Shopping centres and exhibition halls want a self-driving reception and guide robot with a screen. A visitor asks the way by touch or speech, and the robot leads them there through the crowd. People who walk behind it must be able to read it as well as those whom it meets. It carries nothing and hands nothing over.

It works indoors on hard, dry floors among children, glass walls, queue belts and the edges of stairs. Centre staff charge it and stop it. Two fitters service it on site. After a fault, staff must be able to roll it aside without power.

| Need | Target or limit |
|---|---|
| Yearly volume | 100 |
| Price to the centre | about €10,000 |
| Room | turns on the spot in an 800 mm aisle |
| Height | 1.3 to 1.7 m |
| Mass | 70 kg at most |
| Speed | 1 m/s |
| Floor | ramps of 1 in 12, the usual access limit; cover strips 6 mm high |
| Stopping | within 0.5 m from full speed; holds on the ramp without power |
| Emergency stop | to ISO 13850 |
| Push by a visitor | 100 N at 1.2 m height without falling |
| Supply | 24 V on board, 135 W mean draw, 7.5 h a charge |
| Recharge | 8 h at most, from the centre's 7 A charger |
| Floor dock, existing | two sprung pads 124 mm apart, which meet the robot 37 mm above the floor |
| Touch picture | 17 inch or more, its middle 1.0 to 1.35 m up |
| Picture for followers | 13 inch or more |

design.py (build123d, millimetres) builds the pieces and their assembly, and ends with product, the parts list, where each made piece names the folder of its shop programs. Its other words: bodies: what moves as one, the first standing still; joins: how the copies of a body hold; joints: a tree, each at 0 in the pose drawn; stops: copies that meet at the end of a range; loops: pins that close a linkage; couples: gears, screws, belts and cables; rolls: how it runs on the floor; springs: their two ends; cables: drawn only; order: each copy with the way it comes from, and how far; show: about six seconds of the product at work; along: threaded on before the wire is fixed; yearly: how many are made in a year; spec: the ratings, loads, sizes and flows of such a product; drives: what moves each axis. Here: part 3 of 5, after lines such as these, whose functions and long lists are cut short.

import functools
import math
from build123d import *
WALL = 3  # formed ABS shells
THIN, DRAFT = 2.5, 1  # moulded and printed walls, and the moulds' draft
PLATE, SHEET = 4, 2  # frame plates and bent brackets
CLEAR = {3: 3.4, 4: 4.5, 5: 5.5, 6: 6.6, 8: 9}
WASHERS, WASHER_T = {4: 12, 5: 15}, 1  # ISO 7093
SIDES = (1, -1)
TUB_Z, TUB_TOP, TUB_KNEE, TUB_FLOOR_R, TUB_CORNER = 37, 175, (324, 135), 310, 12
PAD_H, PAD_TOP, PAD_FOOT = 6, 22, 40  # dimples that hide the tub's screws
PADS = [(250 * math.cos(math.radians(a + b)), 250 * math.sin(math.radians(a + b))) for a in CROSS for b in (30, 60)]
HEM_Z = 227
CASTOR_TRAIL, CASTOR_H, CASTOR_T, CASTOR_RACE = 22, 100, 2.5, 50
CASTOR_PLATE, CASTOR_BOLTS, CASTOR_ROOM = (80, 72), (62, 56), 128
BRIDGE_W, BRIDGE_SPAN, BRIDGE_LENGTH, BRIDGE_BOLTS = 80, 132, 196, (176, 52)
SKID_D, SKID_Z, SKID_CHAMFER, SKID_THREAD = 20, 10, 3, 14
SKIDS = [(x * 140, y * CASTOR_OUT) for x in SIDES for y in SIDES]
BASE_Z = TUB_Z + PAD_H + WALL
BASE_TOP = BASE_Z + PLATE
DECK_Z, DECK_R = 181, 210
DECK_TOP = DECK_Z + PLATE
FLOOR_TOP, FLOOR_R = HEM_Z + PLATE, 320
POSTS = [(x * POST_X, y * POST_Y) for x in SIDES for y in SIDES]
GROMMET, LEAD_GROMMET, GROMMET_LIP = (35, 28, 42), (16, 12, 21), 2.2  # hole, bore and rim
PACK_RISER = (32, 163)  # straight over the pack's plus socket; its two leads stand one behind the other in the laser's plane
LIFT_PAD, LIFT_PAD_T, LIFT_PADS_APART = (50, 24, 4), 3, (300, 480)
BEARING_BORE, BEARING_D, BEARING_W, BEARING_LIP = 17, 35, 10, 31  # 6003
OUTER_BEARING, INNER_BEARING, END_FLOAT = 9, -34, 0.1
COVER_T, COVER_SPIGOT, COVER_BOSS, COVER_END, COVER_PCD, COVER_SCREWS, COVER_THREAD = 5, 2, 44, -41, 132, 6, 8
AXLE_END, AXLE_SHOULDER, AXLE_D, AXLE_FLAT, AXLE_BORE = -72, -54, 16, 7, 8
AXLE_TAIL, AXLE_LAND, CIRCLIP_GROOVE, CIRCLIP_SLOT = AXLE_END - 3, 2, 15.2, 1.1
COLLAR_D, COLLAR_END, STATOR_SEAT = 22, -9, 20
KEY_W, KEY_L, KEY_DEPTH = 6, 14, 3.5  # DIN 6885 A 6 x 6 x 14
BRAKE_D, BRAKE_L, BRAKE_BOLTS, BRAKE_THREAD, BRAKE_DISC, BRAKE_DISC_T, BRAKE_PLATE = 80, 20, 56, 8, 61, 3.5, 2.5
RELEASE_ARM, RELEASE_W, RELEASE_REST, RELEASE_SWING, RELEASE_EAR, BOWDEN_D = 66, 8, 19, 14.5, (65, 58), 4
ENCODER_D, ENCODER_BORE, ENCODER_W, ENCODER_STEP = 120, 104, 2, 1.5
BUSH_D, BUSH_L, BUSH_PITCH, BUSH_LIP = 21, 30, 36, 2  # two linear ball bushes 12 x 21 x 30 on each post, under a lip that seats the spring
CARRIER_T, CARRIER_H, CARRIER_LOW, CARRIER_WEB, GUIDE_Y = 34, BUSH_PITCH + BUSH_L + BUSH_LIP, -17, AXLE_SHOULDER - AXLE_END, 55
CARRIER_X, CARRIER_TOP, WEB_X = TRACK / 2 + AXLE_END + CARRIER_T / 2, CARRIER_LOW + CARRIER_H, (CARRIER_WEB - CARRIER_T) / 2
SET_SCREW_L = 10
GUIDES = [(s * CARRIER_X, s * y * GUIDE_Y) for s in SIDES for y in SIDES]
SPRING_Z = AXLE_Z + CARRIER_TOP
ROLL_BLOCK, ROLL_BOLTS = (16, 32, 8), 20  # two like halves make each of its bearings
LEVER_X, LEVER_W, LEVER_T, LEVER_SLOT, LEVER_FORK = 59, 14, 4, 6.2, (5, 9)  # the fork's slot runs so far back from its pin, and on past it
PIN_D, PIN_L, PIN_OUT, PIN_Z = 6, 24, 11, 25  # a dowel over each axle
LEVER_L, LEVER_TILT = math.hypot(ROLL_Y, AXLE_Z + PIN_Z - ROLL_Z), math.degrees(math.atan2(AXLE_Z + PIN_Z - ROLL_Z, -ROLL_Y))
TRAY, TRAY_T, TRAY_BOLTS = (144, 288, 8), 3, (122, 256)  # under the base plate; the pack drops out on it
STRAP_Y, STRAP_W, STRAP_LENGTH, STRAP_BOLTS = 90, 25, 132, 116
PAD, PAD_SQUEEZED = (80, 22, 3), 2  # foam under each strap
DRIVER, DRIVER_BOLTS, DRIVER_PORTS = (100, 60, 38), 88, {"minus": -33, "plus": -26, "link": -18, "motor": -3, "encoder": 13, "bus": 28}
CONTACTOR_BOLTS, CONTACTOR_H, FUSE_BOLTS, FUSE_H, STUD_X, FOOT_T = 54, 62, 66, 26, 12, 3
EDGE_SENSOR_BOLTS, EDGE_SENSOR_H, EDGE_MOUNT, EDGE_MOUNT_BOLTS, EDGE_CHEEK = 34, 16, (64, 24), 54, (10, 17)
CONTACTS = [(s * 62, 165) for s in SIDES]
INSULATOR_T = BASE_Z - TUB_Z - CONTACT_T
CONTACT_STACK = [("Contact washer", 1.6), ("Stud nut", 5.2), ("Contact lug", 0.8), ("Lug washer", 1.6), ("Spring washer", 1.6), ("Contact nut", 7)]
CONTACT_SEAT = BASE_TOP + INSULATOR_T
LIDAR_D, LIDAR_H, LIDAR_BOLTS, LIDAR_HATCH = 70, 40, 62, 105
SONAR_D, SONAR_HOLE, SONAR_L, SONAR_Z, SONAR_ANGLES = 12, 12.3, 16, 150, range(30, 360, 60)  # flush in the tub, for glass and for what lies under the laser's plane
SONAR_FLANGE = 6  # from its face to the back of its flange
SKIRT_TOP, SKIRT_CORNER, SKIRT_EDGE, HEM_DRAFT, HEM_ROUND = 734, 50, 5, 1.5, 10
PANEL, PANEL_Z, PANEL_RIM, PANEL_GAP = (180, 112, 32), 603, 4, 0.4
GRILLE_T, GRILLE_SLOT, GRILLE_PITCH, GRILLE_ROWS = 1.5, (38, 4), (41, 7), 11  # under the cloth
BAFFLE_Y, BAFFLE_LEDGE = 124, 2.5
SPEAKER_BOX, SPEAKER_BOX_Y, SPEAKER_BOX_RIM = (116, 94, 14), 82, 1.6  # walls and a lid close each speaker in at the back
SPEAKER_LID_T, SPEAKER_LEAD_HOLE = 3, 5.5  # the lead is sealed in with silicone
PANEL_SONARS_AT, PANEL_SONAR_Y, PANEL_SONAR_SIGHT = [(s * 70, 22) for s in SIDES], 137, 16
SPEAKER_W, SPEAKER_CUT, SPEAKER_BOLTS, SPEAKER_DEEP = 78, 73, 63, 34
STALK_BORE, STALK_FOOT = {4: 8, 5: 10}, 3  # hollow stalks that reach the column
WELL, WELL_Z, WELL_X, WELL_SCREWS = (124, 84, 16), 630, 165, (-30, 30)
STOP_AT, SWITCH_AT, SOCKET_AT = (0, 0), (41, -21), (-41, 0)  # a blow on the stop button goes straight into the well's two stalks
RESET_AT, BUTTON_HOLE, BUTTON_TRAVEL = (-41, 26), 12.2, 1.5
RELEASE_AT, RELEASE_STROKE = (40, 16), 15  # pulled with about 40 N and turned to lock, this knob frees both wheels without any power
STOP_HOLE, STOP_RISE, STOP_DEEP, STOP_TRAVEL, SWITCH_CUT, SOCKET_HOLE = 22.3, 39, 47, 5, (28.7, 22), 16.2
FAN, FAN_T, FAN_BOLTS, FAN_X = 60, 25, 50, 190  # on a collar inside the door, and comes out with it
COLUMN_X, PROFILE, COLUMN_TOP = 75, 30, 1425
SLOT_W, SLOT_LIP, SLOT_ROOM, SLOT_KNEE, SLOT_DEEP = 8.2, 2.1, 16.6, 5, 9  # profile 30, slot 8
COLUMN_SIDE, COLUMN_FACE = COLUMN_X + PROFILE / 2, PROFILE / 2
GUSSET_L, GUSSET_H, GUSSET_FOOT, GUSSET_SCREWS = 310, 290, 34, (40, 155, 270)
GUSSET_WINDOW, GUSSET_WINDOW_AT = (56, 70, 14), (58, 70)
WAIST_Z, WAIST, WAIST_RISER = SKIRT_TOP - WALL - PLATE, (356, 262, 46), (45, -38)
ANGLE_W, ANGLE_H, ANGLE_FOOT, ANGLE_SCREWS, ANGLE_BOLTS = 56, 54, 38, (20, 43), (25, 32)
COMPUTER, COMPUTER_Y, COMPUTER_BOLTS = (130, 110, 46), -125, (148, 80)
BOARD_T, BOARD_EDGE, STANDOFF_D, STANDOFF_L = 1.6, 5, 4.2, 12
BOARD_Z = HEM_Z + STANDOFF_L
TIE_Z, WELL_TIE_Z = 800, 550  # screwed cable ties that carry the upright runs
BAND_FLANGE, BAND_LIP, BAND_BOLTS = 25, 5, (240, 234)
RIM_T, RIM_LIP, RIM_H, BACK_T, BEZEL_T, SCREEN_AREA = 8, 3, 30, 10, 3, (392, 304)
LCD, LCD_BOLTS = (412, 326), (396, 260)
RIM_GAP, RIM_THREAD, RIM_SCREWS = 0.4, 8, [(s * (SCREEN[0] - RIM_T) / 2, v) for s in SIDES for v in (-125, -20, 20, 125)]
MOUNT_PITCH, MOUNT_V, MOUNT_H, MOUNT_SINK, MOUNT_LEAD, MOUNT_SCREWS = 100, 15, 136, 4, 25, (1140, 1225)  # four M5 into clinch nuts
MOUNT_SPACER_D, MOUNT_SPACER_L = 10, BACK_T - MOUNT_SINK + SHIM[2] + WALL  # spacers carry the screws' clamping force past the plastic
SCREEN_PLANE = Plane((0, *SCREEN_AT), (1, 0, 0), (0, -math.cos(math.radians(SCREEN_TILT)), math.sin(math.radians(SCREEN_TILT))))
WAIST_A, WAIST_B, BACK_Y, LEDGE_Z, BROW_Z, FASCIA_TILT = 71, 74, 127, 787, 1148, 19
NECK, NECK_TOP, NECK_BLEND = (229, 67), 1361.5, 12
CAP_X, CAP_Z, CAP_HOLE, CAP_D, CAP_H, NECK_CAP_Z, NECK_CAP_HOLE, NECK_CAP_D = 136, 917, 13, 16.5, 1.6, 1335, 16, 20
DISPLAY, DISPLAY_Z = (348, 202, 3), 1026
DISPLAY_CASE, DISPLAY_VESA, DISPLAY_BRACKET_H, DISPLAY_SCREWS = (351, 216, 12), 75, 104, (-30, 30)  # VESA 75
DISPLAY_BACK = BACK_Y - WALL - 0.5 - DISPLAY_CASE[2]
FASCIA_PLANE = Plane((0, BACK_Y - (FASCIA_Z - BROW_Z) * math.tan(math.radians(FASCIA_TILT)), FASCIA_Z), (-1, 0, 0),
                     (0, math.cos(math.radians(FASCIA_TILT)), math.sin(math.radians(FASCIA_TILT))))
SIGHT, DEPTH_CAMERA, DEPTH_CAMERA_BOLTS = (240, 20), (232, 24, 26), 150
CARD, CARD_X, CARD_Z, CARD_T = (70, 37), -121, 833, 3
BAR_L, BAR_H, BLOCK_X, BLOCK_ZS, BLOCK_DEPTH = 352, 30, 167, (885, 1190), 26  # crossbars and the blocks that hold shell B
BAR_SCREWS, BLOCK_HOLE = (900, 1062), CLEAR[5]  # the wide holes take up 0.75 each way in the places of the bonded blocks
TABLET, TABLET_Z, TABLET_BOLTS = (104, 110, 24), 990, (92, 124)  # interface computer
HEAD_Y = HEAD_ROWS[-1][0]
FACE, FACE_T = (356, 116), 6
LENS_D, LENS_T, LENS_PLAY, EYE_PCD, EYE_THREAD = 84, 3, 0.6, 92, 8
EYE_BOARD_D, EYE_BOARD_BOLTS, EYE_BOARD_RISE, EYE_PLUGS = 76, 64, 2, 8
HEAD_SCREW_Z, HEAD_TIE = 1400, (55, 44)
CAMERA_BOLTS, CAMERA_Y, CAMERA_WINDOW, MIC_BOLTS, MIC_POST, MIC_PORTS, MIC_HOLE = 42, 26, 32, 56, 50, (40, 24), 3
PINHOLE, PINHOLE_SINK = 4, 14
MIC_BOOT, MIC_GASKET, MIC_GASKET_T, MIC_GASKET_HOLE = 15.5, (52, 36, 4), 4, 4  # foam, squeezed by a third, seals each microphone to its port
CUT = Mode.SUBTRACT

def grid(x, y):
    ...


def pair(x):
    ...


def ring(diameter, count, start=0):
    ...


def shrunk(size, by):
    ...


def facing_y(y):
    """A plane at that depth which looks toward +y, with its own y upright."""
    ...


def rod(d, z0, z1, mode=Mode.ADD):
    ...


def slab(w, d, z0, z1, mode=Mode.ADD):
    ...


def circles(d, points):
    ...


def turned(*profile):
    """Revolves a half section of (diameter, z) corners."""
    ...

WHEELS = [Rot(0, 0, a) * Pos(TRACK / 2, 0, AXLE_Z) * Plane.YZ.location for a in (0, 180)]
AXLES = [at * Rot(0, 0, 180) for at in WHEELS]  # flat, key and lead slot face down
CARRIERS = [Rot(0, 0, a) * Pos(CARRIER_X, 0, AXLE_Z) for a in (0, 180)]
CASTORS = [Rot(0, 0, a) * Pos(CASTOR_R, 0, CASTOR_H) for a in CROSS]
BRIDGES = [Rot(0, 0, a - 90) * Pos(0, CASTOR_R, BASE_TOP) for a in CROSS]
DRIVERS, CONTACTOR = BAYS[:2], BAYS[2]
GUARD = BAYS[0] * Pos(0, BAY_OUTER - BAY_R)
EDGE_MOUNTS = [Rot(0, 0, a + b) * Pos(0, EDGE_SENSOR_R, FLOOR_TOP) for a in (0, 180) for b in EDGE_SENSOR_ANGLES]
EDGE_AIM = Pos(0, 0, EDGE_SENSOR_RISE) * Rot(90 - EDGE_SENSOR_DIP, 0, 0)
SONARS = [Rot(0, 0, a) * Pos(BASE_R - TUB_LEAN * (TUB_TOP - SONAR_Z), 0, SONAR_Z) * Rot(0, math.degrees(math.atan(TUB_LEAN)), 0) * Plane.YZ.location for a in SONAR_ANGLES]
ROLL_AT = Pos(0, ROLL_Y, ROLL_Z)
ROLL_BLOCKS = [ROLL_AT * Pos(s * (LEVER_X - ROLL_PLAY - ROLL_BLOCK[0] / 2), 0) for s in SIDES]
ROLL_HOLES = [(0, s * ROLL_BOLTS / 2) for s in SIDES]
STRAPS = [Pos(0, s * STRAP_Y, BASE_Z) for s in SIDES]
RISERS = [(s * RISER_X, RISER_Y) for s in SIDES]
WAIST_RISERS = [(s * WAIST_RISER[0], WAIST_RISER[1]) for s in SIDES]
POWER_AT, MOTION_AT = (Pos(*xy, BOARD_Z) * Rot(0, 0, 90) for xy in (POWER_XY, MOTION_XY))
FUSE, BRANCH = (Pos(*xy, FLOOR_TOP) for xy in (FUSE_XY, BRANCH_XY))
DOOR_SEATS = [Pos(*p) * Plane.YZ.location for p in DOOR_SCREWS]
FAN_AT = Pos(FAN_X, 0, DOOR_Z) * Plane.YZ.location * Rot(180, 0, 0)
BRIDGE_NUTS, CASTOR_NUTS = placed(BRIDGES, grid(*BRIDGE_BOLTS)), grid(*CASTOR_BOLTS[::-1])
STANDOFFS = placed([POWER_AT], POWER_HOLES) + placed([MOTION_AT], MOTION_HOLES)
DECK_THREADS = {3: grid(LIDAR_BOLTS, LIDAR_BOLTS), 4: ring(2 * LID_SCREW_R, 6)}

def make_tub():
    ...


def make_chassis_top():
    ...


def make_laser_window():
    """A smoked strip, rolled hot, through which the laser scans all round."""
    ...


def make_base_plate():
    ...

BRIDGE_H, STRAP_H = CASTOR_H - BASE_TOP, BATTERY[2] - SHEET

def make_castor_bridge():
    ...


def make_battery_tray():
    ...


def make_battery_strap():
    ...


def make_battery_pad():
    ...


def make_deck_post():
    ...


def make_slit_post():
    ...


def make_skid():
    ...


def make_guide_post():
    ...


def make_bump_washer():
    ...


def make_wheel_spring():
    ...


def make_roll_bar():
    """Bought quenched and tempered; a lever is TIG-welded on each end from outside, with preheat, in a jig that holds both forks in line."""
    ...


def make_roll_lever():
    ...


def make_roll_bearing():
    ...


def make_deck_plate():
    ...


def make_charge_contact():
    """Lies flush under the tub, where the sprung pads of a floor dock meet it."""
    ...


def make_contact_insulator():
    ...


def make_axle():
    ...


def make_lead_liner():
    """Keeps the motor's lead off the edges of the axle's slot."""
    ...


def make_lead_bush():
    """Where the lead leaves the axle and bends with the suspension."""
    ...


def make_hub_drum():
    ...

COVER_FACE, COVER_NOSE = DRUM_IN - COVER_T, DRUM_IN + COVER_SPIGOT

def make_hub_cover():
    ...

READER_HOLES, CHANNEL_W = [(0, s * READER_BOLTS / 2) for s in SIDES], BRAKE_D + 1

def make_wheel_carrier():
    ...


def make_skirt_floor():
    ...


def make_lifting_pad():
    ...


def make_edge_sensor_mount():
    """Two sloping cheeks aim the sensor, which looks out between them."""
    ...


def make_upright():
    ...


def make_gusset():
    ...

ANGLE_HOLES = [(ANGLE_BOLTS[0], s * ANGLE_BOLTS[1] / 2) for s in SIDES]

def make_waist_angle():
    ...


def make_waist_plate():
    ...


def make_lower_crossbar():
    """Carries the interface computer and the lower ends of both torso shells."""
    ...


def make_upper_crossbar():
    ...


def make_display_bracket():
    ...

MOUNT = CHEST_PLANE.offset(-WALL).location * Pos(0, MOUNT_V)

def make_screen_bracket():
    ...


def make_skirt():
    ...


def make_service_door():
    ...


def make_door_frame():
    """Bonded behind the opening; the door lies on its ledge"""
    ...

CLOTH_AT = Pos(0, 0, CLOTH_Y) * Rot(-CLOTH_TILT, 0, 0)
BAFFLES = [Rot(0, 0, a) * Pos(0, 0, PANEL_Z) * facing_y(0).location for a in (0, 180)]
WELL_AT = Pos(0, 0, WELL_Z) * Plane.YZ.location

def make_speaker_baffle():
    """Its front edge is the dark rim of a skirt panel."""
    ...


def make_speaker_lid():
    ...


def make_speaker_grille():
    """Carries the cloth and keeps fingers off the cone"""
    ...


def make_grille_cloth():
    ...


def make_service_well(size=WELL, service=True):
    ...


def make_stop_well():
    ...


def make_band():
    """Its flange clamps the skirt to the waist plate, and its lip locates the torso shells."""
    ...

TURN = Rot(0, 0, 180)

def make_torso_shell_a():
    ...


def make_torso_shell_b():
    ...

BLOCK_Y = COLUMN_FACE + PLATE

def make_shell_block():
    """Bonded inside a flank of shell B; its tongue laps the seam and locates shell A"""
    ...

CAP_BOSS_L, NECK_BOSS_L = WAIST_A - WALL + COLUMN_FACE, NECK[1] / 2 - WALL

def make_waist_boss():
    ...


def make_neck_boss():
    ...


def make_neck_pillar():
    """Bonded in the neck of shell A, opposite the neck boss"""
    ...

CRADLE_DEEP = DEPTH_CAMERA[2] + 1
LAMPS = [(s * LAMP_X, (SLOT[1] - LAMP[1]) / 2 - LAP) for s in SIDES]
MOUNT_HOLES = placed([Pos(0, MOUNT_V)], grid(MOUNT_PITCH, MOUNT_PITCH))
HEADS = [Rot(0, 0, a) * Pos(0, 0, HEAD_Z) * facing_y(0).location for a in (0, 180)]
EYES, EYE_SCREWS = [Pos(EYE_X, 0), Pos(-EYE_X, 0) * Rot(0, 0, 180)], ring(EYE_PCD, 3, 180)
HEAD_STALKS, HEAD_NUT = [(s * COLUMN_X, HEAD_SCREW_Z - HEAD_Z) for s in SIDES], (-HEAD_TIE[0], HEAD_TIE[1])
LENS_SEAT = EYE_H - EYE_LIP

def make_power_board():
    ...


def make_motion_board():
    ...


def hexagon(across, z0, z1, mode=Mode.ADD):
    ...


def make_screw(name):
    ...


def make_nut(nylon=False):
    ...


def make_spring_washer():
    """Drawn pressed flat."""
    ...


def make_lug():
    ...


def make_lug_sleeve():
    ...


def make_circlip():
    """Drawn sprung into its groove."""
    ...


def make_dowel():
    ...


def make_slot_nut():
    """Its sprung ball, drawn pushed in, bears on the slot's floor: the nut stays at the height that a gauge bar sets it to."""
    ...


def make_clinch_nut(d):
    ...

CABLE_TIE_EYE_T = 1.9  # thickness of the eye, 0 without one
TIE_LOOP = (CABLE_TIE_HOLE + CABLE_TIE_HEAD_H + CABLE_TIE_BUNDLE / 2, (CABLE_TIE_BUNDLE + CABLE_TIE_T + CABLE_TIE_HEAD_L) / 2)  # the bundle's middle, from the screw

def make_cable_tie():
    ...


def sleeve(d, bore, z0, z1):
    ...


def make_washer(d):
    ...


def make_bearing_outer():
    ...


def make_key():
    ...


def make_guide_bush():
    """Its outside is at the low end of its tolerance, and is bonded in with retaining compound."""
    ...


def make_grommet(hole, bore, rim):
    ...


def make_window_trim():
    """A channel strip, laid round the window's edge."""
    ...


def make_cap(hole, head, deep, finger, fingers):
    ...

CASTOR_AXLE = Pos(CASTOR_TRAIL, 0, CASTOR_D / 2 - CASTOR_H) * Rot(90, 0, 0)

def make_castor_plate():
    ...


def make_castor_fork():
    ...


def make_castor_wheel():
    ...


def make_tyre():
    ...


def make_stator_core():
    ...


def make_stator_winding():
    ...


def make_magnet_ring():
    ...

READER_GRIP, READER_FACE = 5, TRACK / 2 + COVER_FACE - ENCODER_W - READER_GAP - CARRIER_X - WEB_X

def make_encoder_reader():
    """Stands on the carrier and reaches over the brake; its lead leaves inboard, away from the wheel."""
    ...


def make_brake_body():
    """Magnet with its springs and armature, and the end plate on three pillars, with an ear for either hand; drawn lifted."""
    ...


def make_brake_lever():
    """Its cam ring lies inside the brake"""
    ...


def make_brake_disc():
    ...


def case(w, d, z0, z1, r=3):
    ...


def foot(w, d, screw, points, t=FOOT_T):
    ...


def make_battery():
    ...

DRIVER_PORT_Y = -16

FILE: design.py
def make_motor_driver():
    w, d, high = DRIVER
    with BuildPart() as driver:
        foot(w, d, 4, pair(DRIVER_BOLTS))
        case(w - 24, d, 0, high - 8)
        with Locations((0, 14)), GridLocations(0, 7, 1, 4):
            slab(w - 30, 2, high - 8, high)
        for port, wide in (("plus", 24), ("motor", 16), ("encoder", 11), ("bus", 11)):
            with Locations((DRIVER_PORTS[port] + (port == "plus"), DRIVER_PORT_Y)):
                slab(wide, 10, high - 8, high)
    return driver.part


COIL_PORT = (0, -13)


def make_contactor():
    with BuildPart() as contactor:
        foot(CONTACTOR_BOLTS + 12, 40, 4, pair(CONTACTOR_BOLTS))
        rod(40, 0, CONTACTOR_H - 8)
        with Locations(*pair(2 * STUD_X), COIL_PORT):
            rod(8, CONTACTOR_H - 8, CONTACTOR_H)
    return contactor.part


def make_fuse_holder():
    with BuildPart() as holder:
        foot(FUSE_BOLTS + 12, 26, 4, pair(FUSE_BOLTS))
        case(FUSE_BOLTS - 14, 26, 0, FUSE_H - 6)
        with Locations(*pair(2 * STUD_X)):
            rod(8, FUSE_H - 6, FUSE_H)
    return holder.part


def make_breaker():
    """Its button switches it off, and its lever on again."""
    with BuildPart() as breaker:
        add(make_fuse_holder())
        rod(7, FUSE_H - 6, FUSE_H + 2)
        with Locations((0, -10)):
            slab(16, 3, FUSE_H - 6, FUSE_H - 2)
    return breaker.part


def make_charge_guard():
    with BuildPart() as guard:
        foot(FUSE_BOLTS + 12, 26, 4, pair(FUSE_BOLTS))
        case(FUSE_BOLTS - 12, 26, 0, FUSE_H - 8)
        slab(48, 10, FUSE_H - 8, FUSE_H)
    return guard.part


def make_edge_sensor():
    with BuildPart() as sensor:
        foot(EDGE_SENSOR_BOLTS + 8, 14, 3, pair(EDGE_SENSOR_BOLTS))
        case(24, 14, 0, EDGE_SENSOR_H - 4, 2)
        slab(8, 5, 0, EDGE_SENSOR_H)
        with Locations(*pair(7)):
            rod(5, -3, 0)
    return sensor.part


LIDAR_PORT = (-12, LIDAR_BOLTS / 2 + 8, 6)


def make_laser_scanner():
    with BuildPart() as scanner:
        foot(LIDAR_BOLTS + 12, LIDAR_BOLTS + 12, 3, grid(LIDAR_BOLTS, LIDAR_BOLTS))
        turned((0, 0), (LIDAR_D, 0), (LIDAR_D, 22), (LIDAR_D - 6, 24), (LIDAR_D - 9, LIDAR_H - 2), (LIDAR_D - 13, LIDAR_H), (0, LIDAR_H))
        with Locations((LIDAR_PORT[0], LIDAR_PORT[1] - 6)):
            slab(12, 12, 0, 10)
    return scanner.part


def make_sonar():
    with BuildPart() as sonar:
        turned((0, -0.1), (SONAR_D, -0.1), (SONAR_D, -WALL - 0.11), (SONAR_D + 4, -WALL - 0.11), (SONAR_D + 4, -SONAR_FLANGE), (SONAR_D, -SONAR_FLANGE), (SONAR_D, -SONAR_L), (0, -SONAR_L))
    return sonar.part


COMPUTER_PORTS, COMPUTER_PORT_Y = {"motion": -45, "laser": -15, "network": 15, "supply": 45}, 40


def make_navigation_computer():
    w, d, high = COMPUTER
    with BuildPart() as computer:
        foot(COMPUTER_BOLTS[0] + 14, d, 4, grid(*COMPUTER_BOLTS))
        case(w, d, 0, high - 10, 5)
        with Locations((0, -12)), GridLocations(10, 0, 12, 1):
            slab(2.5, d - 36, high - 10, high)
        with Locations(*[(x, COMPUTER_PORT_Y) for x in COMPUTER_PORTS.values()]):
            slab(18, 12, high - 10, high)
    return computer.part


TABLET_UP = {"display": -35, "microphones": -14, "screen": -24, "camera A": 8, "camera B": 20, "depth": 35}
TABLET_DOWN = {"speaker A": -36, "speaker B": -27, "network": -12, "supply": 14, "card": 34}
TABLET_PORT = (TABLET[1] / 2 + 5, COLUMN_FACE)


def make_interface_computer():
    w, d, high = TABLET
    with BuildPart() as computer:
        foot(w, TABLET_BOLTS[1] + 12, 3, grid(*TABLET_BOLTS))
        case(w, d, 0, high)
        with Locations((0, 0, high)), GridLocations(10, 0, 9, 1):
            Box(4, d - 30, 4, mode=CUT)
        for side, ports in ((1, TABLET_UP), (-1, TABLET_DOWN)):
            with Locations(*[(x, side * d / 2, TABLET_PORT[1]) for x in ports.values()]):
                Box(8, 10, 8)
    return computer.part


FAN_HUB, GUARD_T = 31, 1


def make_fan_frame():
    with BuildPart() as frame:
        with BuildSketch():
            RectangleRounded(FAN, FAN, 4)
            Circle(FAN / 2 - 1.5, mode=CUT)
            circles(4.3, grid(FAN_BOLTS, FAN_BOLTS))
        extrude(amount=FAN_T)
        rod(FAN_HUB, 0, 3)
        with PolarLocations(22, 4):
            slab(15, 3, 0, 3)
    return frame.part


def make_fan_rotor():
    with BuildPart() as rotor:
        rod(FAN_HUB, 3.2, FAN_T - 1)
        with PolarLocations(20.5, 7), Locations(Location((0, 0, 14), (40, 0, 0))):
            Box(12, 1.2, 20)
    return rotor.part


def make_fan_guard():
    with BuildPart() as guard:
        with BuildSketch():
            for d in (58, 46, 34, 22, 10):
                Circle(d / 2)
                Circle(d / 2 - GUARD_T, mode=CUT)
            with PolarLocations(18.5, 4, 45):
                Rectangle(28, GUARD_T)
            with Locations(*grid(FAN_BOLTS, FAN_BOLTS)):
                Circle(4)
            circles(CLEAR[4], grid(FAN_BOLTS, FAN_BOLTS))
        extrude(amount=GUARD_T)
    return guard.part


SPEAKER_TRAY, SPEAKER_MAGNET, SPEAKER_POLE, SPEAKER_T = 20, 50, 18, 0.8
SPEAKER_MOUTH = SPEAKER_CUT - 3


def make_speaker_frame():
    floor = SPEAKER_MAGNET + 6
    with BuildPart() as frame:
        turned((0, -SPEAKER_TRAY), (floor, -SPEAKER_TRAY), (SPEAKER_MOUTH + 1.8, 0), (SPEAKER_MOUTH + 1.8, SPEAKER_T), (SPEAKER_MOUTH, SPEAKER_T),
               (floor - 1.8, SPEAKER_T - SPEAKER_TRAY), (0, SPEAKER_T - SPEAKER_TRAY))
        with PolarLocations((SPEAKER_MOUTH + floor) / 4, 4):
            slab(12, 0.42 * SPEAKER_CUT, -14.6, -4.6, CUT)
        with BuildSketch():
            with BuildSketch(mode=Mode.PRIVATE) as rounds:
                Circle(SPEAKER_W / 2)
                with Locations(*grid(SPEAKER_BOLTS, SPEAKER_BOLTS)):
                    Circle(4)
            make_hull(rounds.sketch.edges())
            Circle(SPEAKER_MOUTH / 2, mode=CUT)
            circles(4, grid(SPEAKER_BOLTS, SPEAKER_BOLTS))
        extrude(amount=SPEAKER_T)
        for z in (-SPEAKER_TRAY - 3, -SPEAKER_DEEP):
            rod(SPEAKER_MAGNET - 2, z, z + 3)
        rod(SPEAKER_POLE, -SPEAKER_DEEP, -SPEAKER_TRAY)
    return frame.part


def make_speaker_magnet():
    with BuildPart() as magnet:
        rod(SPEAKER_MAGNET, 3 - SPEAKER_DEEP, -SPEAKER_TRAY - 3)
        Hole(SPEAKER_POLE / 2 + 2)
        chamfer(magnet.edges().filter_by(GeomType.CIRCLE), 0.5)
    return magnet.part


def make_speaker_tags():
    with BuildPart() as tags:
        with Locations((0, -SPEAKER_MAGNET / 2 - 0.5)):
            slab(10, 2.8, -SPEAKER_TRAY - 1, -SPEAKER_TRAY)
        with Locations(*[(s * 3, -SPEAKER_MAGNET / 2 - 3.55) for s in SIDES]):
            slab(2.4, 8.9, -SPEAKER_TRAY - 1.5, -SPEAKER_TRAY - 1)
    return tags.part


def make_speaker_cone():
    a, c, low, roll = SPEAKER_MOUTH / 2, SPEAKER_POLE / 2 + 0.6, 2.5 - SPEAKER_TRAY, 0.08 * SPEAKER_W
    with BuildPart() as cone:
        with BuildSketch(Plane.XZ):  # edge, roll, cone and dust cap
            with BuildLine():
                for z in (SPEAKER_T, SPEAKER_T + 0.4):
                    Line((a + 1.5, z), (a - 0.5, z))
                    ThreePointArc((a - 0.5, z), (a - 0.5 - roll / 2, z + 0.35 * roll), (a - 0.5 - roll, z))
                    Line((a - 0.5 - roll, z), (c, low + z))
                    ThreePointArc((c, low + z), (c / 2, low + z + 0.26 * c), (0, low + z + 0.35 * c))
                for x, z in ((a + 1.5, SPEAKER_T), (0, low + 0.35 * c + SPEAKER_T)):
                    Line((x, z), (x, z + 0.4))
            make_face()
        revolve(axis=Axis.Z)
        with BuildSketch(Plane.XY.offset(SPEAKER_T)):  # the card ring that holds the edge down
            Circle(SPEAKER_W / 2 - 0.5)
            Circle(a + 0.5, mode=CUT)
        extrude(amount=1.2)
    return cone.part


NUT_PANEL = 2  # the panel that the fixing nuts are drawn for

def make_stop_body():
    with BuildPart() as body:
        turned((0, -13), (22, -13), (22, 0), (29.5, 0), (29.5, 10), (27.5, 11), (18.3, 11), (18.3, 11 - STOP_TRAVEL - 0.8), (0, 11 - STOP_TRAVEL - 0.8))
    return body.part


def make_stop_head():
    with BuildPart() as head:
        rod(40, 20, STOP_RISE)
        fillet(head.edges().sort_by(Axis.Z)[-1], 9.5)
        fillet(head.edges().sort_by(Axis.Z)[0], 1.5)
        rod(18, 10.2, 20)
    return head.part


def make_stop_contacts():
    with BuildPart() as contacts:
        case(29.5, 29.5, -19, -13, 2)
        with Locations(*pair(10)):
            slab(9.7, 38, -STOP_DEEP, -19)
    return contacts.part


def make_stop_nut():
    with BuildPart() as nut:
        rod(29, -NUT_PANEL - 6, -NUT_PANEL)
        with PolarLocations(14.5, 12):
            Hole(1.45)
        Hole(22 / 2)
    return nut.part


RELEASE_DEEP, RELEASE_YOKE, RELEASE_CABLES, RELEASE_TABS = 55, -40, pair(7), [(0, s * 7) for s in SIDES]


def make_release_body():
    """A yoke in its barrel pulls both cables alike, and closes a switch as soon as it leaves its seat."""
    with BuildPart() as body:
        turned((0, -RELEASE_DEEP), (20, -RELEASE_DEEP), (20, -13), (22, -13), (22, 0), (27, 0), (27, 2), (25, 3), (8.2, 3),
               (8.2, RELEASE_YOKE + 5 + RELEASE_STROKE), (14, RELEASE_YOKE + 5 + RELEASE_STROKE), (14, RELEASE_YOKE), (0, RELEASE_YOKE))
        with Locations(*RELEASE_CABLES):
            rod(BOWDEN_D + 0.2, -RELEASE_DEEP, RELEASE_YOKE, CUT)
        with Locations(*RELEASE_TABS):
            slab(2.8, 0.5, -RELEASE_DEEP - 5, -RELEASE_DEEP)
    return body.part


def make_release_knob():
    with BuildPart() as knob:
        turned((0, RELEASE_YOKE), (13.8, RELEASE_YOKE), (13.8, RELEASE_YOKE + 5), (8, RELEASE_YOKE + 5), (8, 15), (20, 19), (20, 24), (16, 26), (0, 26))
    return knob.part


def make_socket_nut():
    with BuildPart() as nut:
        hexagon(18, NUT_PANEL, NUT_PANEL + 2)
        Hole(16 / 2 + 0.04)
    return nut.part


BUTTON_DEEP, BUTTON_TABS = 23, 5


def make_button_body():
    with BuildPart() as body:
        floor = -1.1 - BUTTON_TRAVEL
        turned((0, -18), (10, -18), (10, -12), (12, -12), (12, 0), (14, 0), (14, 0.7), (12.4, 1.5), (9.2, 1.5), (9.2, floor), (0, floor))
        with Locations(*pair(BUTTON_TABS)):
            slab(0.5, 2.2, -BUTTON_DEEP, -18)
    return body.part


def make_button_head():
    with BuildPart() as head:
        rod(9, -1, 1.8)
        fillet(head.edges().sort_by(Axis.Z)[-1], 0.25)
    return head.part


def make_button_nut():
    with BuildPart() as nut:
        hexagon(14, -NUT_PANEL - 3, -NUT_PANEL)
        Hole(12 / 2 + 0.04)
    return nut.part


SWITCH_DEEP, SWITCH_TABS, SOCKET_DEEP, SOCKET_BORE, SOCKET_PINS = 26, 11, 12, 13.2, ring(7.6, 3, 150)


def make_main_switch():
    with BuildPart() as switch:
        case(31, 25, 0, 2.2, 1)
        slab(SWITCH_CUT[0] - 0.3, SWITCH_CUT[1] - 0.3, -17, 0)
        with BuildSketch(Plane.XZ):
            end = SWITCH_CUT[0] / 2 - 0.2
            Polygon((end, -THIN), (end + 0.7, -THIN - 0.4), (end, -11), align=None)
            mirror(about=Plane.YZ)
            Polygon((-12, 2), (12, 2), (12, 6), (0, 3), (-12, 3), align=None)
        extrude(amount=8, both=True)
        with Locations(*grid(SWITCH_TABS, 3)):
            slab(6.3, 0.8, -SWITCH_DEEP, -17)
    return switch.part


def make_charge_socket():
    with BuildPart() as socket:
        turned((SOCKET_BORE, -7.5), (16, -7.5), (16, -2.5), (19, -2.5), (19, 0), (16, 0), (16, 11.1), (15.2, 11.5), (SOCKET_BORE, 11.5))
        with Locations((0, SOCKET_BORE / 2)):  # for the plug's key
            slab(2.2, 1.2, 0, 12, CUT)
    return socket.part


def make_socket_insert():
    with BuildPart() as insert:
        rod(SOCKET_BORE, -7.5, 1)
        with Locations(*SOCKET_PINS):
            Hole(1)
    return insert.part


def make_socket_pins():
    with BuildPart() as pins:
        with Locations(*SOCKET_PINS):
            rod(2, -SOCKET_DEEP, 9.5)
            rod(1.3, -SOCKET_DEEP, 4 - SOCKET_DEEP, CUT)
    return pins.part


PANEL_THREAD = 7


def panel_case(size, bolts, screw):
    """A display's metal case, from its back at z = 0."""
    with BuildPart() as back:
        case(size[0], size[1], 0, size[2], 1)
        with Locations(*grid(*bolts)):
            rod(screw, 0, PANEL_THREAD, CUT)
    return back.part


def glass(w, h, t, r):
    with BuildPart() as pane:
        case(w, h, 0, t, r)
    return pane.part


def make_depth_camera():
    with BuildPart() as camera:
        case(*DEPTH_CAMERA[:2], 0, DEPTH_CAMERA[2], 8)
        with Locations(*pair(190), *pair(140)):
            rod(12, DEPTH_CAMERA[2] - 2, DEPTH_CAMERA[2], CUT)
        with Locations(*pair(DEPTH_CAMERA_BOLTS)):
            rod(3, 0, PANEL_THREAD, CUT)
    return camera.part


CAMERA_PLUG = (-16, -4)


def make_face_camera():
    with BuildPart() as camera:
        with BuildSketch():
            RectangleRounded(CAMERA_BOLTS + 8, 32, 2)
            circles(3.2, pair(CAMERA_BOLTS))
        extrude(amount=-BOARD_T)
        slab(16, 16, 0, 8)
        face, tip = HEAD_Y - CAMERA_Y, PINHOLE - 0.6
        turned((0, 8), (14, 8), (14, face - 0.6), (tip, face - 0.6 + (14 - tip) / 2), (tip, face + FACE_T), (0, face + FACE_T))
        with Locations((0, CAMERA_PLUG[0] + 3)):
            slab(9, 6, CAMERA_PLUG[1] - 2, 0)
    return camera.part


def make_microphone_array():
    with BuildPart() as array:
        foot(MIC_BOLTS + 14, 40, 3, pair(MIC_BOLTS), BOARD_T)
        with Locations(*grid(*MIC_PORTS)):
            rod(9.7, BOARD_T, MIC_BOOT)
    return array.part


CARD_READER = (60, 36, 8, 3)


# ======== Where each copy stands; a piece that is pushed or screwed in comes along its own z
FLIP = Rot(180, 0, 0)
BOTH = [Location(), TURN]


def on(places, points=((0, 0),), z=0, turn=Location()):
    return [at * Pos(x, y, z) * turn for at in places for x, y in points]


def level(points, z, turn=Location()):
    return on([Location()], points, z, turn)


def slots(face, heights):
    """Places on both uprights: on the face toward side A or B, or on the outer side."""
    def one(s, z):
        way = {"A": Vector(0, -1, 0), "B": Vector(0, 1, 0), "side": Vector(s, 0, 0)}[face]
        return Plane(Vector(s * COLUMN_X, 0, z) + way * COLUMN_FACE, (0, 0, 1), way).location
    return [one(s, z) for s in SIDES for z in heights]


def rear(y, x=0, z=0):
    return Pos(x, 0, z) * facing_y(y).location


# Each joint to the column's slots, and the thickness that its screws clamp
SLOT_JOINTS = {"Gusset screw": (slots("side", [FLOOR_TOP + z for z in GUSSET_SCREWS]), SHEET),
               "Waist screw": (slots("side", [WAIST_Z - z for z in ANGLE_SCREWS]), SHEET),
               "Cable tie screw": (slots("A", [TIE_Z]) + slots("side", [WELL_TIE_Z])[:1], CABLE_TIE_EYE_T),
               "Baffle screw": (slots("A", [PANEL_Z]) + slots("B", [PANEL_Z]), STALK_FOOT),
               "Well screw": (slots("side", [WELL_Z + z for z in WELL_SCREWS]), STALK_FOOT),
               "Crossbar screw": (slots("B", [*BAR_SCREWS, BLOCK_ZS[1]]), PLATE),
               "Display bracket screw": (slots("side", [DISPLAY_Z + z for z in DISPLAY_SCREWS]), SHEET),
               "Screen bracket screw": (slots("side", MOUNT_SCREWS), SHEET),
               "Head screw": (slots("A", [HEAD_SCREW_Z]) + slots("B", [HEAD_SCREW_Z]), STALK_FOOT)}
TIES = [at * turn * Plane((0, *TIE_LOOP), (0, 0, 1), (0, 1, 0)).location for at, turn in zip(SLOT_JOINTS["Cable tie screw"][0], [*BOTH, TURN])]
ANGLES = [at * Pos(COLUMN_SIDE, 0, WAIST_Z) * FLIP for at in BOTH]
COMPUTER_AT = Pos(0, COMPUTER_Y, FLOOR_TOP)
TABLET_AT = Pos(0, COLUMN_FACE, TABLET_Z) * Plane.XZ.location
DISPLAY_AT, SCREEN_BACK = rear(DISPLAY_BACK, z=DISPLAY_Z), SCREEN_PLANE.offset(-RIM_H).location
CRADLE_AT = FASCIA_PLANE.offset(-WALL).location
BLOCKS = [Pos(0, 0, z) * Rot(0, a, 0) * Pos(BLOCK_X, 0) for z in BLOCK_ZS for a in (0, 180)]
BLOCK_NUTS = [at * Plane.XZ.offset(-BLOCK_Y).location for at in BLOCKS]
CAPS = [TURN * rear(WAIST_A, s * CAP_X, CAP_Z) for s in SIDES]
NECK_CAP = rear(NECK[1] / 2, z=NECK_CAP_Z)
EYE_AT = [head * eye * Pos(0, 0, HEAD_Y) for head in HEADS for eye in EYES]
SPEAKERS, SPEAKER_PARTS = on(BAFFLES, z=BAFFLE_Y, turn=TURN), ("frame", "magnet", "cone", "tags")
PANEL_SONARS = on(BAFFLES, PANEL_SONARS_AT, PANEL_SONAR_Y)
STOP, SWITCH, SOCKET, RESET, RELEASE = on([WELL_AT], [STOP_AT, SWITCH_AT, SOCKET_AT, RESET_AT, RELEASE_AT], WELL_X)
STOP_PLACES = [at * STOP for at in BOTH]  # one on each flank
SOCKET_PARTS = ("Charge socket", "Charge socket insert", "Charge socket pins")
EDGE_SENSORS = [at * EDGE_AIM for at in EDGE_MOUNTS]
READERS, BRAKES = on(CARRIERS, [(WEB_X, 0)], CARRIER_TOP), on(WHEELS, z=AXLE_SHOULDER)
BRAKE_LEVERS = [at * Rot(0, 0, -s * RELEASE_REST) for at, s in zip(BRAKES, SIDES)]
ROLL_LEVERS = on([ROLL_AT * Rot(LEVER_TILT, 0, 0) * Pos(s * (LEVER_X + LEVER_T / 2), 0) * Plane.YZ.location for s in SIDES], z=-LEVER_T / 2)
STUDS = [Pos(x, y, CONTACT_SEAT) * turn for (x, y), turn in zip(CONTACTS, BOTH)]
ON_STUDS = {name: on(STUDS, z=sum(t for _, t in CONTACT_STACK[:k])) for k, (name, _) in enumerate(CONTACT_STACK)}
BEARINGS = [at * Pos(0, 0, z) for at in WHEELS for z in (OUTER_BEARING, INNER_BEARING)]
MIC_Z = COLUMN_TOP + PLATE + MIC_POST
HOME = [Location()]

# Screws: the standard part, and its places. Those that join metal to metal in the wheel units, castors, chassis and column go in with threadlocker.
SCREWS = {
    "Cover screw": ("ISO7380 M3x12", on(WHEELS, ring(COVER_PCD, COVER_SCREWS), COVER_FACE, FLIP)),
    "Reader screw": ("ISO4762 M3x10", on(READERS, READER_HOLES, READER_GRIP)),
    "Brake screw": ("ISO4762 M4x25", on(WHEELS, pair(BRAKE_BOLTS), AXLE_END, FLIP)),
    "Axle set screw": (f"ISO4026 M8x{SET_SCREW_L}", on(CARRIERS, [(WEB_X, 0)], -AXLE_FLAT - SET_SCREW_L, FLIP)),
    "Castor screw": ("ISO7380 M6x12", on(CASTORS, grid(*CASTOR_BOLTS), -CASTOR_T, FLIP)),
    "Bridge screw": ("ISO7380 M6x12", on(BRIDGES, grid(*BRIDGE_BOLTS), PLATE)),
    "Guide foot screw": ("ISO7380 M6x12", level(GUIDES, BASE_Z, FLIP)),
    "Guide top screw": ("ISO7380 M6x12", level(GUIDES, DECK_TOP)),
    "Post screw": ("ISO7380 M8x20", level(POSTS, BASE_Z, FLIP)),
    "Strap screw": ("ISO7380 M4x6", on(STRAPS, pair(STRAP_BOLTS), SHEET)),
    "Bay screw": ("ISO7380 M4x8", on(DRIVERS, pair(DRIVER_BOLTS), FOOT_T) + on([CONTACTOR], pair(CONTACTOR_BOLTS), FOOT_T) + on([GUARD], pair(FUSE_BOLTS), FOOT_T)),
    "Roll bearing screw": ("ISO7380 M4x20", on(ROLL_BLOCKS, ROLL_HOLES, ROLL_BLOCK[2])),
    "Tray screw": ("ISO7380 M5x8", level(grid(*TRAY_BOLTS), BASE_Z - TRAY_T, FLIP)),
    "Skid screw": ("ISO7380 M6x16", level(SKIDS, BASE_TOP)),
    "Main fuse screw": ("ISO7380 M4x8", on([FUSE], pair(FUSE_BOLTS), FOOT_T)),
    "Branch fuse screw": ("ISO7380 M4x8", on([BRANCH], pair(FUSE_BOLTS), FOOT_T)),
    "Edge sensor screw": ("TAPPING 2.9x9.5", on(EDGE_SENSORS, pair(EDGE_SENSOR_BOLTS), FOOT_T)),
    "Edge mount screw": ("ISO7380 M3x6", on(EDGE_MOUNTS, pair(EDGE_MOUNT_BOLTS), FOOT_T)),
    "Scanner screw": ("ISO7380 M3x8", level(DECK_THREADS[3], DECK_TOP + FOOT_T)),
    "Chassis top screw": ("ISO7380 M4x8", level(DECK_THREADS[4], DECK_TOP + WALL)),
    "Tub screw": ("ISO7380 M4x8", level(PADS, TUB_Z + PAD_H, FLIP)),
    "Tie bolt": ("ISO4762 M8x70", level(POSTS, FLOOR_TOP + SHEET)),
    "Column foot screw": ("ISO7380 M8x20", level(pair(2 * COLUMN_X), HEM_Z, FLIP)),
    "Column top screw": ("ISO7380 M8x20", level(pair(2 * COLUMN_X), COLUMN_TOP + PLATE)),
    "Computer screw": ("ISO7380 M4x8", on([COMPUTER_AT], grid(*COMPUTER_BOLTS), FOOT_T)),
    "Fan screw": ("ISO4762 M4x35", on([FAN_AT], grid(FAN_BOLTS, FAN_BOLTS), FAN_T + GUARD_T)),
    "Board screw": ("ISO7380 M3x8", level(STANDOFFS, BOARD_Z + BOARD_T)),
    "Waist plate screw": ("ISO7380 M4x6", on(ANGLES, ANGLE_HOLES, SHEET)),
    "Band screw": ("ISO7380 M4x10", level(grid(*BAND_BOLTS), SKIRT_TOP + WALL)),
    "Door screw": ("ISO7380 M4x10", DOOR_SEATS),
    "Speaker screw": ("TAPPING 2.9x9.5", on(SPEAKERS, grid(SPEAKER_BOLTS, SPEAKER_BOLTS), SPEAKER_T)),
    "Interface screw": ("ISO7380 M3x8", on([TABLET_AT], grid(*TABLET_BOLTS), FOOT_T)),
    "Display screw": ("ISO7380 M4x8", on([DISPLAY_AT], grid(DISPLAY_VESA, DISPLAY_VESA), -SHEET, FLIP)),
    "Depth camera screw": ("ISO7380 M3x8", on([CRADLE_AT], pair(DEPTH_CAMERA_BOLTS), -CRADLE_DEEP - THIN, FLIP)),
    "Block screw": ("ISO7380 M4x12", on(BLOCK_NUTS, z=PLATE + WASHER_T)),
    "Waist boss screw": ("ISO4762 M4x8", on(CAPS, z=STALK_FOOT - WALL - CAP_BOSS_L)),
    "Neck screw": ("ISO4762 M4x10", [rear(STALK_FOOT, z=NECK_CAP_Z)]),
    "Screen screw": ("ISO7380 M5x16", on([SCREEN_BACK], MOUNT_HOLES, WASHER_T - MOUNT_SINK)),
    "Screen back screw": ("ISO7380 M3x16", on([SCREEN_BACK], grid(*LCD_BOLTS) + RIM_SCREWS, -BACK_T, FLIP)),
    "Microphone screw": ("ISO7380 M3x6", level(pair(MIC_BOLTS), MIC_Z + BOARD_T)),
    "Head tie screw": ("ISO4762 M4x10", on(HEADS, [HEAD_TIE], STALK_FOOT)),
    "Camera screw": ("TAPPING 2.9x9.5", on(HEADS, pair(CAMERA_BOLTS), CAMERA_Y - BOARD_T, FLIP)),
    "Eye board screw": ("TAPPING 2.9x9.5", on(EYE_AT, pair(EYE_BOARD_BOLTS), EYE_BOARD_RISE + BOARD_T)),
    "Bezel screw": ("ISO7380 M3x12", on(EYE_AT, EYE_SCREWS, 0, FLIP)),
    **{name: ("ISO4762 M5x10" if grip > SHEET else "ISO7380 M5x8", on(places, z=grip)) for name, (places, grip) in SLOT_JOINTS.items()},
}
PLACES = {
    "Base plate": [Pos(0, 0, BASE_Z)], "Tub": HOME, "Chassis top": HOME, "Skirt": HOME, "Service door": HOME, "Door frame": HOME,
    "Bridge nut": level(BRIDGE_NUTS, BASE_Z, FLIP), "Castor nut": on(BRIDGES, CASTOR_NUTS, BRIDGE_H + PLATE),
    "Castor bridge": BRIDGES, "Castor plate": CASTORS, "Castor fork": CASTORS, "Castor wheel": [at * CASTOR_AXLE for at in CASTORS],
    **{name: AXLES for name in ("Axle", "Lead liner", "Stator core", "Stator winding")}, "Lead bush": on(AXLES, z=AXLE_TAIL), "Axle circlip": on(AXLES, z=AXLE_END - 1),
    **{name: WHEELS for name in ("Magnet ring", "Hub drum", "Hub cover", "Tyre", "Encoder ring")}, "Brake body": BRAKES, "Brake disc": BRAKES, "Brake lever": BRAKE_LEVERS,
    "Axle key": [at * facing_y(STATOR_SEAT / 2 - KEY_DEPTH).location * Rot(0, 0, 90) for at in AXLES],
    "Bearing inner ring": BEARINGS, "Bearing outer ring": BEARINGS, "Encoder reader": READERS, "Wheel carrier": CARRIERS,
    "Guide bush": [at * Pos(0, y * GUIDE_Y, CARRIER_LOW + z) * FLIP for at in CARRIERS for z in (BUSH_PITCH, 0) for y in SIDES],
    "Guide post": level(GUIDES, BASE_TOP), "Bump washer": level(GUIDES, BASE_TOP), "Wheel spring": level(GUIDES, SPRING_Z),
    "Roll bar": [ROLL_AT * Plane.YZ.location], "Roll lever": ROLL_LEVERS, "Roll bearing": on(ROLL_BLOCKS, turn=FLIP) + ROLL_BLOCKS, "Roll pin": on(WHEELS, [(0, PIN_Z)], AXLE_END - PIN_OUT),
    "Deck post": level(POSTS, BASE_TOP), "Deck plate": [Pos(0, 0, DECK_Z)], "Slit post": level(POSTS, DECK_TOP),
    "Battery": [Pos(0, 0, BASE_Z)], "Battery tray": [Pos(0, 0, BASE_Z - TRAY_T)], "Battery strap": STRAPS, "Motor driver": DRIVERS, "Contactor": [CONTACTOR], "Main fuse": [FUSE],
    "Skid": level(SKIDS, SKID_Z), "Edge sensor": EDGE_SENSORS, "Edge sensor mount": EDGE_MOUNTS,
    "Battery pad": on(STRAPS, z=STRAP_H - PAD[2]), "Charge guard": [GUARD], "Branch fuse": [BRANCH], "Cable tie": TIES,
    "Charge contact": level(CONTACTS, TUB_Z), **ON_STUDS, "Contact lug sleeve": ON_STUDS["Contact lug"],
    "Contact insulator": level(CONTACTS, BASE_Z - INSULATOR_T) + level(CONTACTS, CONTACT_SEAT, FLIP),
    "Laser scanner": [Pos(0, 0, DECK_TOP)], "Laser window": [Pos(0, 0, DECK_TOP + WALL)], "Sonar": SONARS + PANEL_SONARS,
    "Grommet": level(RISERS, DECK_TOP) + level(RISERS, FLOOR_TOP) + level(WAIST_RISERS, WAIST_Z + PLATE),
    "Lead grommet": [Pos(*PACK_RISER, z) for z in (DECK_TOP, FLOOR_TOP)], "Lifting pad": level(grid(*LIFT_PADS_APART), HEM_Z, FLIP),
    "Window trim": [Pos(COLUMN_SIDE, s * GUSSET_WINDOW_AT[0], FLOOR_TOP + GUSSET_WINDOW_AT[1]) * Plane.YZ.location for s in SIDES],
    "Skirt floor": [Pos(0, 0, HEM_Z)], "Standoff": level(STANDOFFS, HEM_Z), "Power board": [POWER_AT], "Motion board": [MOTION_AT],
    "Navigation computer": [COMPUTER_AT], "Fan frame": [FAN_AT], "Fan rotor": [FAN_AT], "Fan guard": on([FAN_AT], z=FAN_T),
    "Upright": level(pair(2 * COLUMN_X), FLOOR_TOP), "Gusset": on(BOTH, [(COLUMN_SIDE, 0)], FLOOR_TOP),
    "Slot nut": [at * Pos(0, 0, -SLOT_LIP) for places, _ in SLOT_JOINTS.values() for at in places],
    "Waist angle": ANGLES, "Waist plate": [Pos(0, 0, WAIST_Z)], "Band": [Pos(0, 0, SKIRT_TOP)],
    "Speaker baffle": BAFFLES, **{f"Speaker {part}": SPEAKERS for part in SPEAKER_PARTS},
    "Speaker lid": on(BAFFLES, z=SPEAKER_BOX_Y - SPEAKER_LID_T), "Speaker grille": [at * CLOTH_AT for at in BAFFLES], "Grille cloth": [at * CLOTH_AT * Pos(0, 0, GRILLE_T) for at in BAFFLES],
    "Push button body": [RESET], "Push button head": [RESET], "Push button nut": on([RESET], z=NUT_PANEL - THIN),
    "Release body": [RELEASE], "Release knob": [RELEASE], "Release nut": on([RELEASE], z=NUT_PANEL - THIN),
    "Service well": [WELL_AT], "Stop well": [TURN * WELL_AT], **{f"Stop button {part}": STOP_PLACES for part in ("body", "head", "contacts")},
    "Stop button nut": on(STOP_PLACES, z=NUT_PANEL - THIN), "Main switch": [SWITCH],
    **{name: on([SOCKET], z=-THIN) for name in SOCKET_PARTS}, "Charge socket nut": on([SOCKET], z=-NUT_PANEL),
    "Lower crossbar": [rear(COLUMN_FACE)], "Upper crossbar": [rear(COLUMN_FACE, z=BLOCK_ZS[1])], "Interface computer": [TABLET_AT],
    "Display bracket": [DISPLAY_AT], "Display case": [DISPLAY_AT], "Display glass": on([DISPLAY_AT], z=DISPLAY_CASE[2]),
    "Screen bracket": [MOUNT], "Clinch nut": on([MOUNT], grid(MOUNT_PITCH, MOUNT_PITCH), -SHEET, FLIP),
    "Torso shell A": [TURN], "Torso shell B": HOME, "Shell block": BLOCKS, "Waist boss": on(CAPS, z=-WALL), "Waist cap": CAPS,
    "Neck boss": on([NECK_CAP], z=-WALL), "Neck pillar": on([TURN * NECK_CAP], z=-WALL), "Neck cap": [NECK_CAP],
    "Insert": BLOCK_NUTS + [rear(0, z=NECK_CAP_Z)] + on(HEADS, [HEAD_NUT], 0, FLIP) + on(DOOR_SEATS, z=-WALL) + on([FAN_AT], grid(FAN_BOLTS, FAN_BOLTS)),
    "Block washer": on(BLOCK_NUTS, z=PLATE), "Screen washer": on([SCREEN_BACK], MOUNT_HOLES, -MOUNT_SINK), "Screen spacer": on([SCREEN_BACK], MOUNT_HOLES, -MOUNT_SINK - MOUNT_SPACER_L),
    "Camera cradle": [CRADLE_AT], "Depth camera": on([CRADLE_AT], z=-CRADLE_DEEP),
    "Fascia": [FASCIA_PLANE.location], "Slot window": [FASCIA_PLANE.location], "Lamp diffuser": on([FASCIA_PLANE.location], LAMPS),
    "Card pad": [rear(WAIST_B, CARD_X, CARD_Z)], "Card reader": [rear(WAIST_B - WALL, CARD_X, CARD_Z) * FLIP],
    "Screen back": [SCREEN_BACK], "Screen shim": on([MOUNT], z=WALL), "Screen case": [SCREEN_BACK], "Screen rim": [SCREEN_PLANE.location],
    "Screen glass": on([SCREEN_PLANE.location], z=-BEZEL_T), "Screen bezel": on([SCREEN_PLANE.location], z=-BEZEL_T),
    "Top plate": [Pos(0, 0, COLUMN_TOP)], "Microphone post": level(pair(MIC_BOLTS), COLUMN_TOP + PLATE), "Microphone array": [Pos(0, 0, MIC_Z)], "Microphone gasket": [Pos(0, 0, MIC_Z + MIC_BOOT)],
    "Head shell": HEADS, "Face camera": on(HEADS, z=CAMERA_Y), "Face plate": on(HEADS, z=HEAD_Y), "Eye board": on(EYE_AT, z=EYE_BOARD_RISE),
    "Eye bezel": on(EYE_AT, z=FACE_T), "Lens ring": on(EYE_AT, z=FACE_T + LENS_PLAY), "Eye lens": on(EYE_AT, z=FACE_T + LENS_SEAT - LENS_T),
    **{name: places for name, (_, places) in SCREWS.items()},
}


def copies(name, piece):
    return [place * piece for place in PLACES[name]]


def screws(name):
    return copies(name, make_screw(SCREWS[name][0]))


if __name__ == "__main__":
    assembly = Compound(children=[
        *copies("Base plate", make_base_plate()),  # Base plate
        *copies("Tub", make_tub()),  # Tub
        *copies("Chassis top", make_chassis_top()),  # Chassis top
        *copies("Skirt", make_skirt()),  # Skirt
        *copies("Service door", make_service_door()),  # Service door
        *copies("Door frame", make_door_frame()),  # Door frame
        *copies("Castor bridge", make_castor_bridge()),  # Castor bridge
        *copies("Bridge nut", make_clinch_nut(6)),  # Bridge nut
        *copies("Castor nut", make_clinch_nut(6)),  # Castor nut
        *copies("Castor plate", make_castor_plate()),  # Castor plate
        *copies("Castor fork", make_castor_fork()),  # Castor fork
        *copies("Castor wheel", make_castor_wheel()),  # Castor wheel
        *copies("Skid", make_skid()),  # Skid
        *copies("Axle", make_axle()),  # Axle
        *copies("Axle key", make_key()),  # Axle key
        *copies("Axle circlip", make_circlip()),  # Axle circlip
        *copies("Lead liner", make_lead_liner()),  # Lead liner
        *copies("Lead bush", make_lead_bush()),  # Lead bush
        *copies("Stator core", make_stator_core()),  # Stator core
        *copies("Stator winding", make_stator_winding()),  # Stator winding
        *copies("Magnet ring", make_magnet_ring()),  # Magnet ring
        *copies("Hub drum", make_hub_drum()),  # Hub drum
        *copies("Hub cover", make_hub_cover()),  # Hub cover
        *copies("Tyre", make_tyre()),  # Tyre
        *copies("Encoder ring", sleeve(ENCODER_D, ENCODER_BORE, COVER_FACE - ENCODER_W, COVER_FACE)),  # Encoder ring
        *copies("Bearing inner ring", sleeve(22.8, BEARING_BORE, 0, BEARING_W)),  # Bearing inner ring
        *copies("Bearing outer ring", make_bearing_outer()),  # Bearing outer ring
        *copies("Encoder reader", make_encoder_reader()),  # Encoder reader
        *copies("Brake body", make_brake_body()),  # Brake body
        *copies("Brake disc", make_brake_disc()),  # Brake disc
        *copies("Brake lever", make_brake_lever()),  # Brake lever
        *copies("Wheel carrier", make_wheel_carrier()),  # Wheel carrier
        *copies("Guide bush", make_guide_bush()),  # Guide bush
        *copies("Guide post", make_guide_post()),  # Guide post
        *copies("Bump washer", make_bump_washer()),  # Bump washer
        *copies("Wheel spring", make_wheel_spring()),  # Wheel spring
        *copies("Roll bar", make_roll_bar()),  # Roll bar
        *copies("Roll lever", make_roll_lever()),  # Roll lever
        *copies("Roll bearing", make_roll_bearing()),  # Roll bearing

        *copies("Roll pin", make_dowel()),  # Roll pin
        *copies("Deck post", make_deck_post()),  # Deck post
        *copies("Deck plate", make_deck_plate()),  # Deck plate
        *copies("Slit post", make_slit_post()),  # Slit post
        *copies("Battery", make_battery()),  # Battery
        *copies("Battery strap", make_battery_strap()),  # Battery strap
        *copies("Motor driver", make_motor_driver()),  # Motor driver
        *copies("Contactor", make_contactor()),  # Contactor
        *copies("Main fuse", make_breaker()),  # Main fuse
        *copies("Branch fuse", make_fuse_holder()),  # Branch fuse
        *copies("Charge guard", make_charge_guard()),  # Charge guard
        *copies("Battery tray", make_battery_tray()),  # Battery tray
        *copies("Battery pad", make_battery_pad()),  # Battery pad
        *copies("Edge sensor", make_edge_sensor()),  # Edge sensor
        *copies("Edge sensor mount", make_edge_sensor_mount()),  # Edge sensor mount
        *copies("Charge contact", make_charge_contact()),  # Charge contact
        *copies("Contact washer", sleeve(12, 6.4, 0, 1.6)),  # Contact washer
        *copies("Stud nut", make_nut()),  # Stud nut
        *copies("Contact lug", make_lug()),  # Contact lug
        *copies("Contact lug sleeve", make_lug_sleeve()),  # Contact lug sleeve
        *copies("Lug washer", sleeve(12, 6.4, 0, 1.6)),  # Lug washer
        *copies("Spring washer", make_spring_washer()),  # Spring washer
        *copies("Contact nut", make_nut(nylon=True)),  # Contact nut
        *copies("Contact insulator", make_contact_insulator()),  # Contact insulator
        *copies("Laser scanner", make_laser_scanner()),  # Laser scanner
        *copies("Laser window", make_laser_window()),  # Laser window
        *copies("Sonar", make_sonar()),  # Sonar
        *copies("Grommet", make_grommet(*GROMMET)),  # Grommet
        *copies("Lead grommet", make_grommet(*LEAD_GROMMET)),  # Lead grommet
        *copies("Skirt floor", make_skirt_floor()),  # Skirt floor
        *copies("Lifting pad", make_lifting_pad()),  # Lifting pad
        *copies("Standoff", sleeve(STANDOFF_D, 3, 0, STANDOFF_L)),  # Standoff
        *copies("Power board", make_power_board()),  # Power board
        *copies("Motion board", make_motion_board()),  # Motion board
        *copies("Navigation computer", make_navigation_computer()),  # Navigation computer
        *copies("Fan frame", make_fan_frame()),  # Fan frame
        *copies("Fan rotor", make_fan_rotor()),  # Fan rotor
        *copies("Fan guard", make_fan_guard()),  # Fan guard
        *copies("Upright", make_upright()),  # Upright
        *copies("Gusset", make_gusset()),  # Gusset
        *copies("Window trim", make_window_trim()),  # Window trim
        *copies("Slot nut", make_slot_nut()),  # Slot nut
        *copies("Waist angle", make_waist_angle()),  # Waist angle
        *copies("Waist plate", make_waist_plate()),  # Waist plate
        *copies("Band", make_band()),  # Band
        *copies("Speaker baffle", make_speaker_baffle()),  # Speaker baffle
        *copies("Speaker frame", make_speaker_frame()),  # Speaker frame
        *copies("Speaker magnet", make_speaker_magnet()),  # Speaker magnet
        *copies("Speaker cone", make_speaker_cone()),  # Speaker cone
        *copies("Speaker tags", make_speaker_tags()),  # Speaker tags
        *copies("Speaker lid", make_speaker_lid()),  # Speaker lid
        *copies("Speaker grille", make_speaker_grille()),  # Speaker grille
        *copies("Grille cloth", make_grille_cloth()),  # Grille cloth
        *copies("Service well", make_service_well()),  # Service well
        *copies("Stop well", make_stop_well()),  # Stop well
        *copies("Stop button body", make_stop_body()),  # Stop button body
        *copies("Stop button head", make_stop_head()),  # Stop button head
        *copies("Stop button nut", make_stop_nut()),  # Stop button nut
        *copies("Stop button contacts", make_stop_contacts()),  # Stop button contacts
        *copies("Push button body", make_button_body()),  # Push button body
        *copies("Push button head", make_button_head()),  # Push button head
        *copies("Push button nut", make_button_nut()),  # Push button nut
        *copies("Release body", make_release_body()),  # Release body
        *copies("Release knob", make_release_knob()),  # Release knob
        *copies("Release nut", make_stop_nut()),  # Release nut
        *copies("Main switch", make_main_switch()),  # Main switch
        *copies("Charge socket", make_charge_socket()),  # Charge socket
        *copies("Charge socket insert", make_socket_insert()),  # Charge socket insert
        *copies("Charge socket pins", make_socket_pins()),  # Charge socket pins
        *copies("Charge socket nut", make_socket_nut()),  # Charge socket nut
        *copies("Lower crossbar", make_lower_crossbar()),  # Lower crossbar
        *copies("Upper crossbar", make_upper_crossbar()),  # Upper crossbar
        *copies("Interface computer", make_interface_computer()),  # Interface computer
        *copies("Display bracket", make_display_bracket()),  # Display bracket
        *copies("Display case", panel_case(DISPLAY_CASE, (DISPLAY_VESA, DISPLAY_VESA), 4)),  # Display case
        *copies("Display glass", glass(*shrunk(DISPLAY, 1)[:2], WALL + 0.5, 2)),  # Display glass
        *copies("Screen bracket", make_screen_bracket()),  # Screen bracket
        *copies("Clinch nut", make_clinch_nut(5)),  # Clinch nut
        *copies("Cable tie", make_cable_tie()),  # Cable tie
        *copies("Torso shell A", make_torso_shell_a()),  # Torso shell A
        *copies("Torso shell B", make_torso_shell_b()),  # Torso shell B
        *copies("Shell block", make_shell_block()),  # Shell block
        *copies("Block washer", make_washer(4)),  # Block washer
        *copies("Waist boss", make_waist_boss()),  # Waist boss
        *copies("Waist cap", make_cap(CAP_HOLE, CAP_D, 9.5, 1.09, 4)),  # Waist cap
        *copies("Neck boss", make_neck_boss()),  # Neck boss
        *copies("Neck pillar", make_neck_pillar()),  # Neck pillar
        *copies("Neck cap", make_cap(NECK_CAP_HOLE, NECK_CAP_D, 9, 1.14, 6)),  # Neck cap
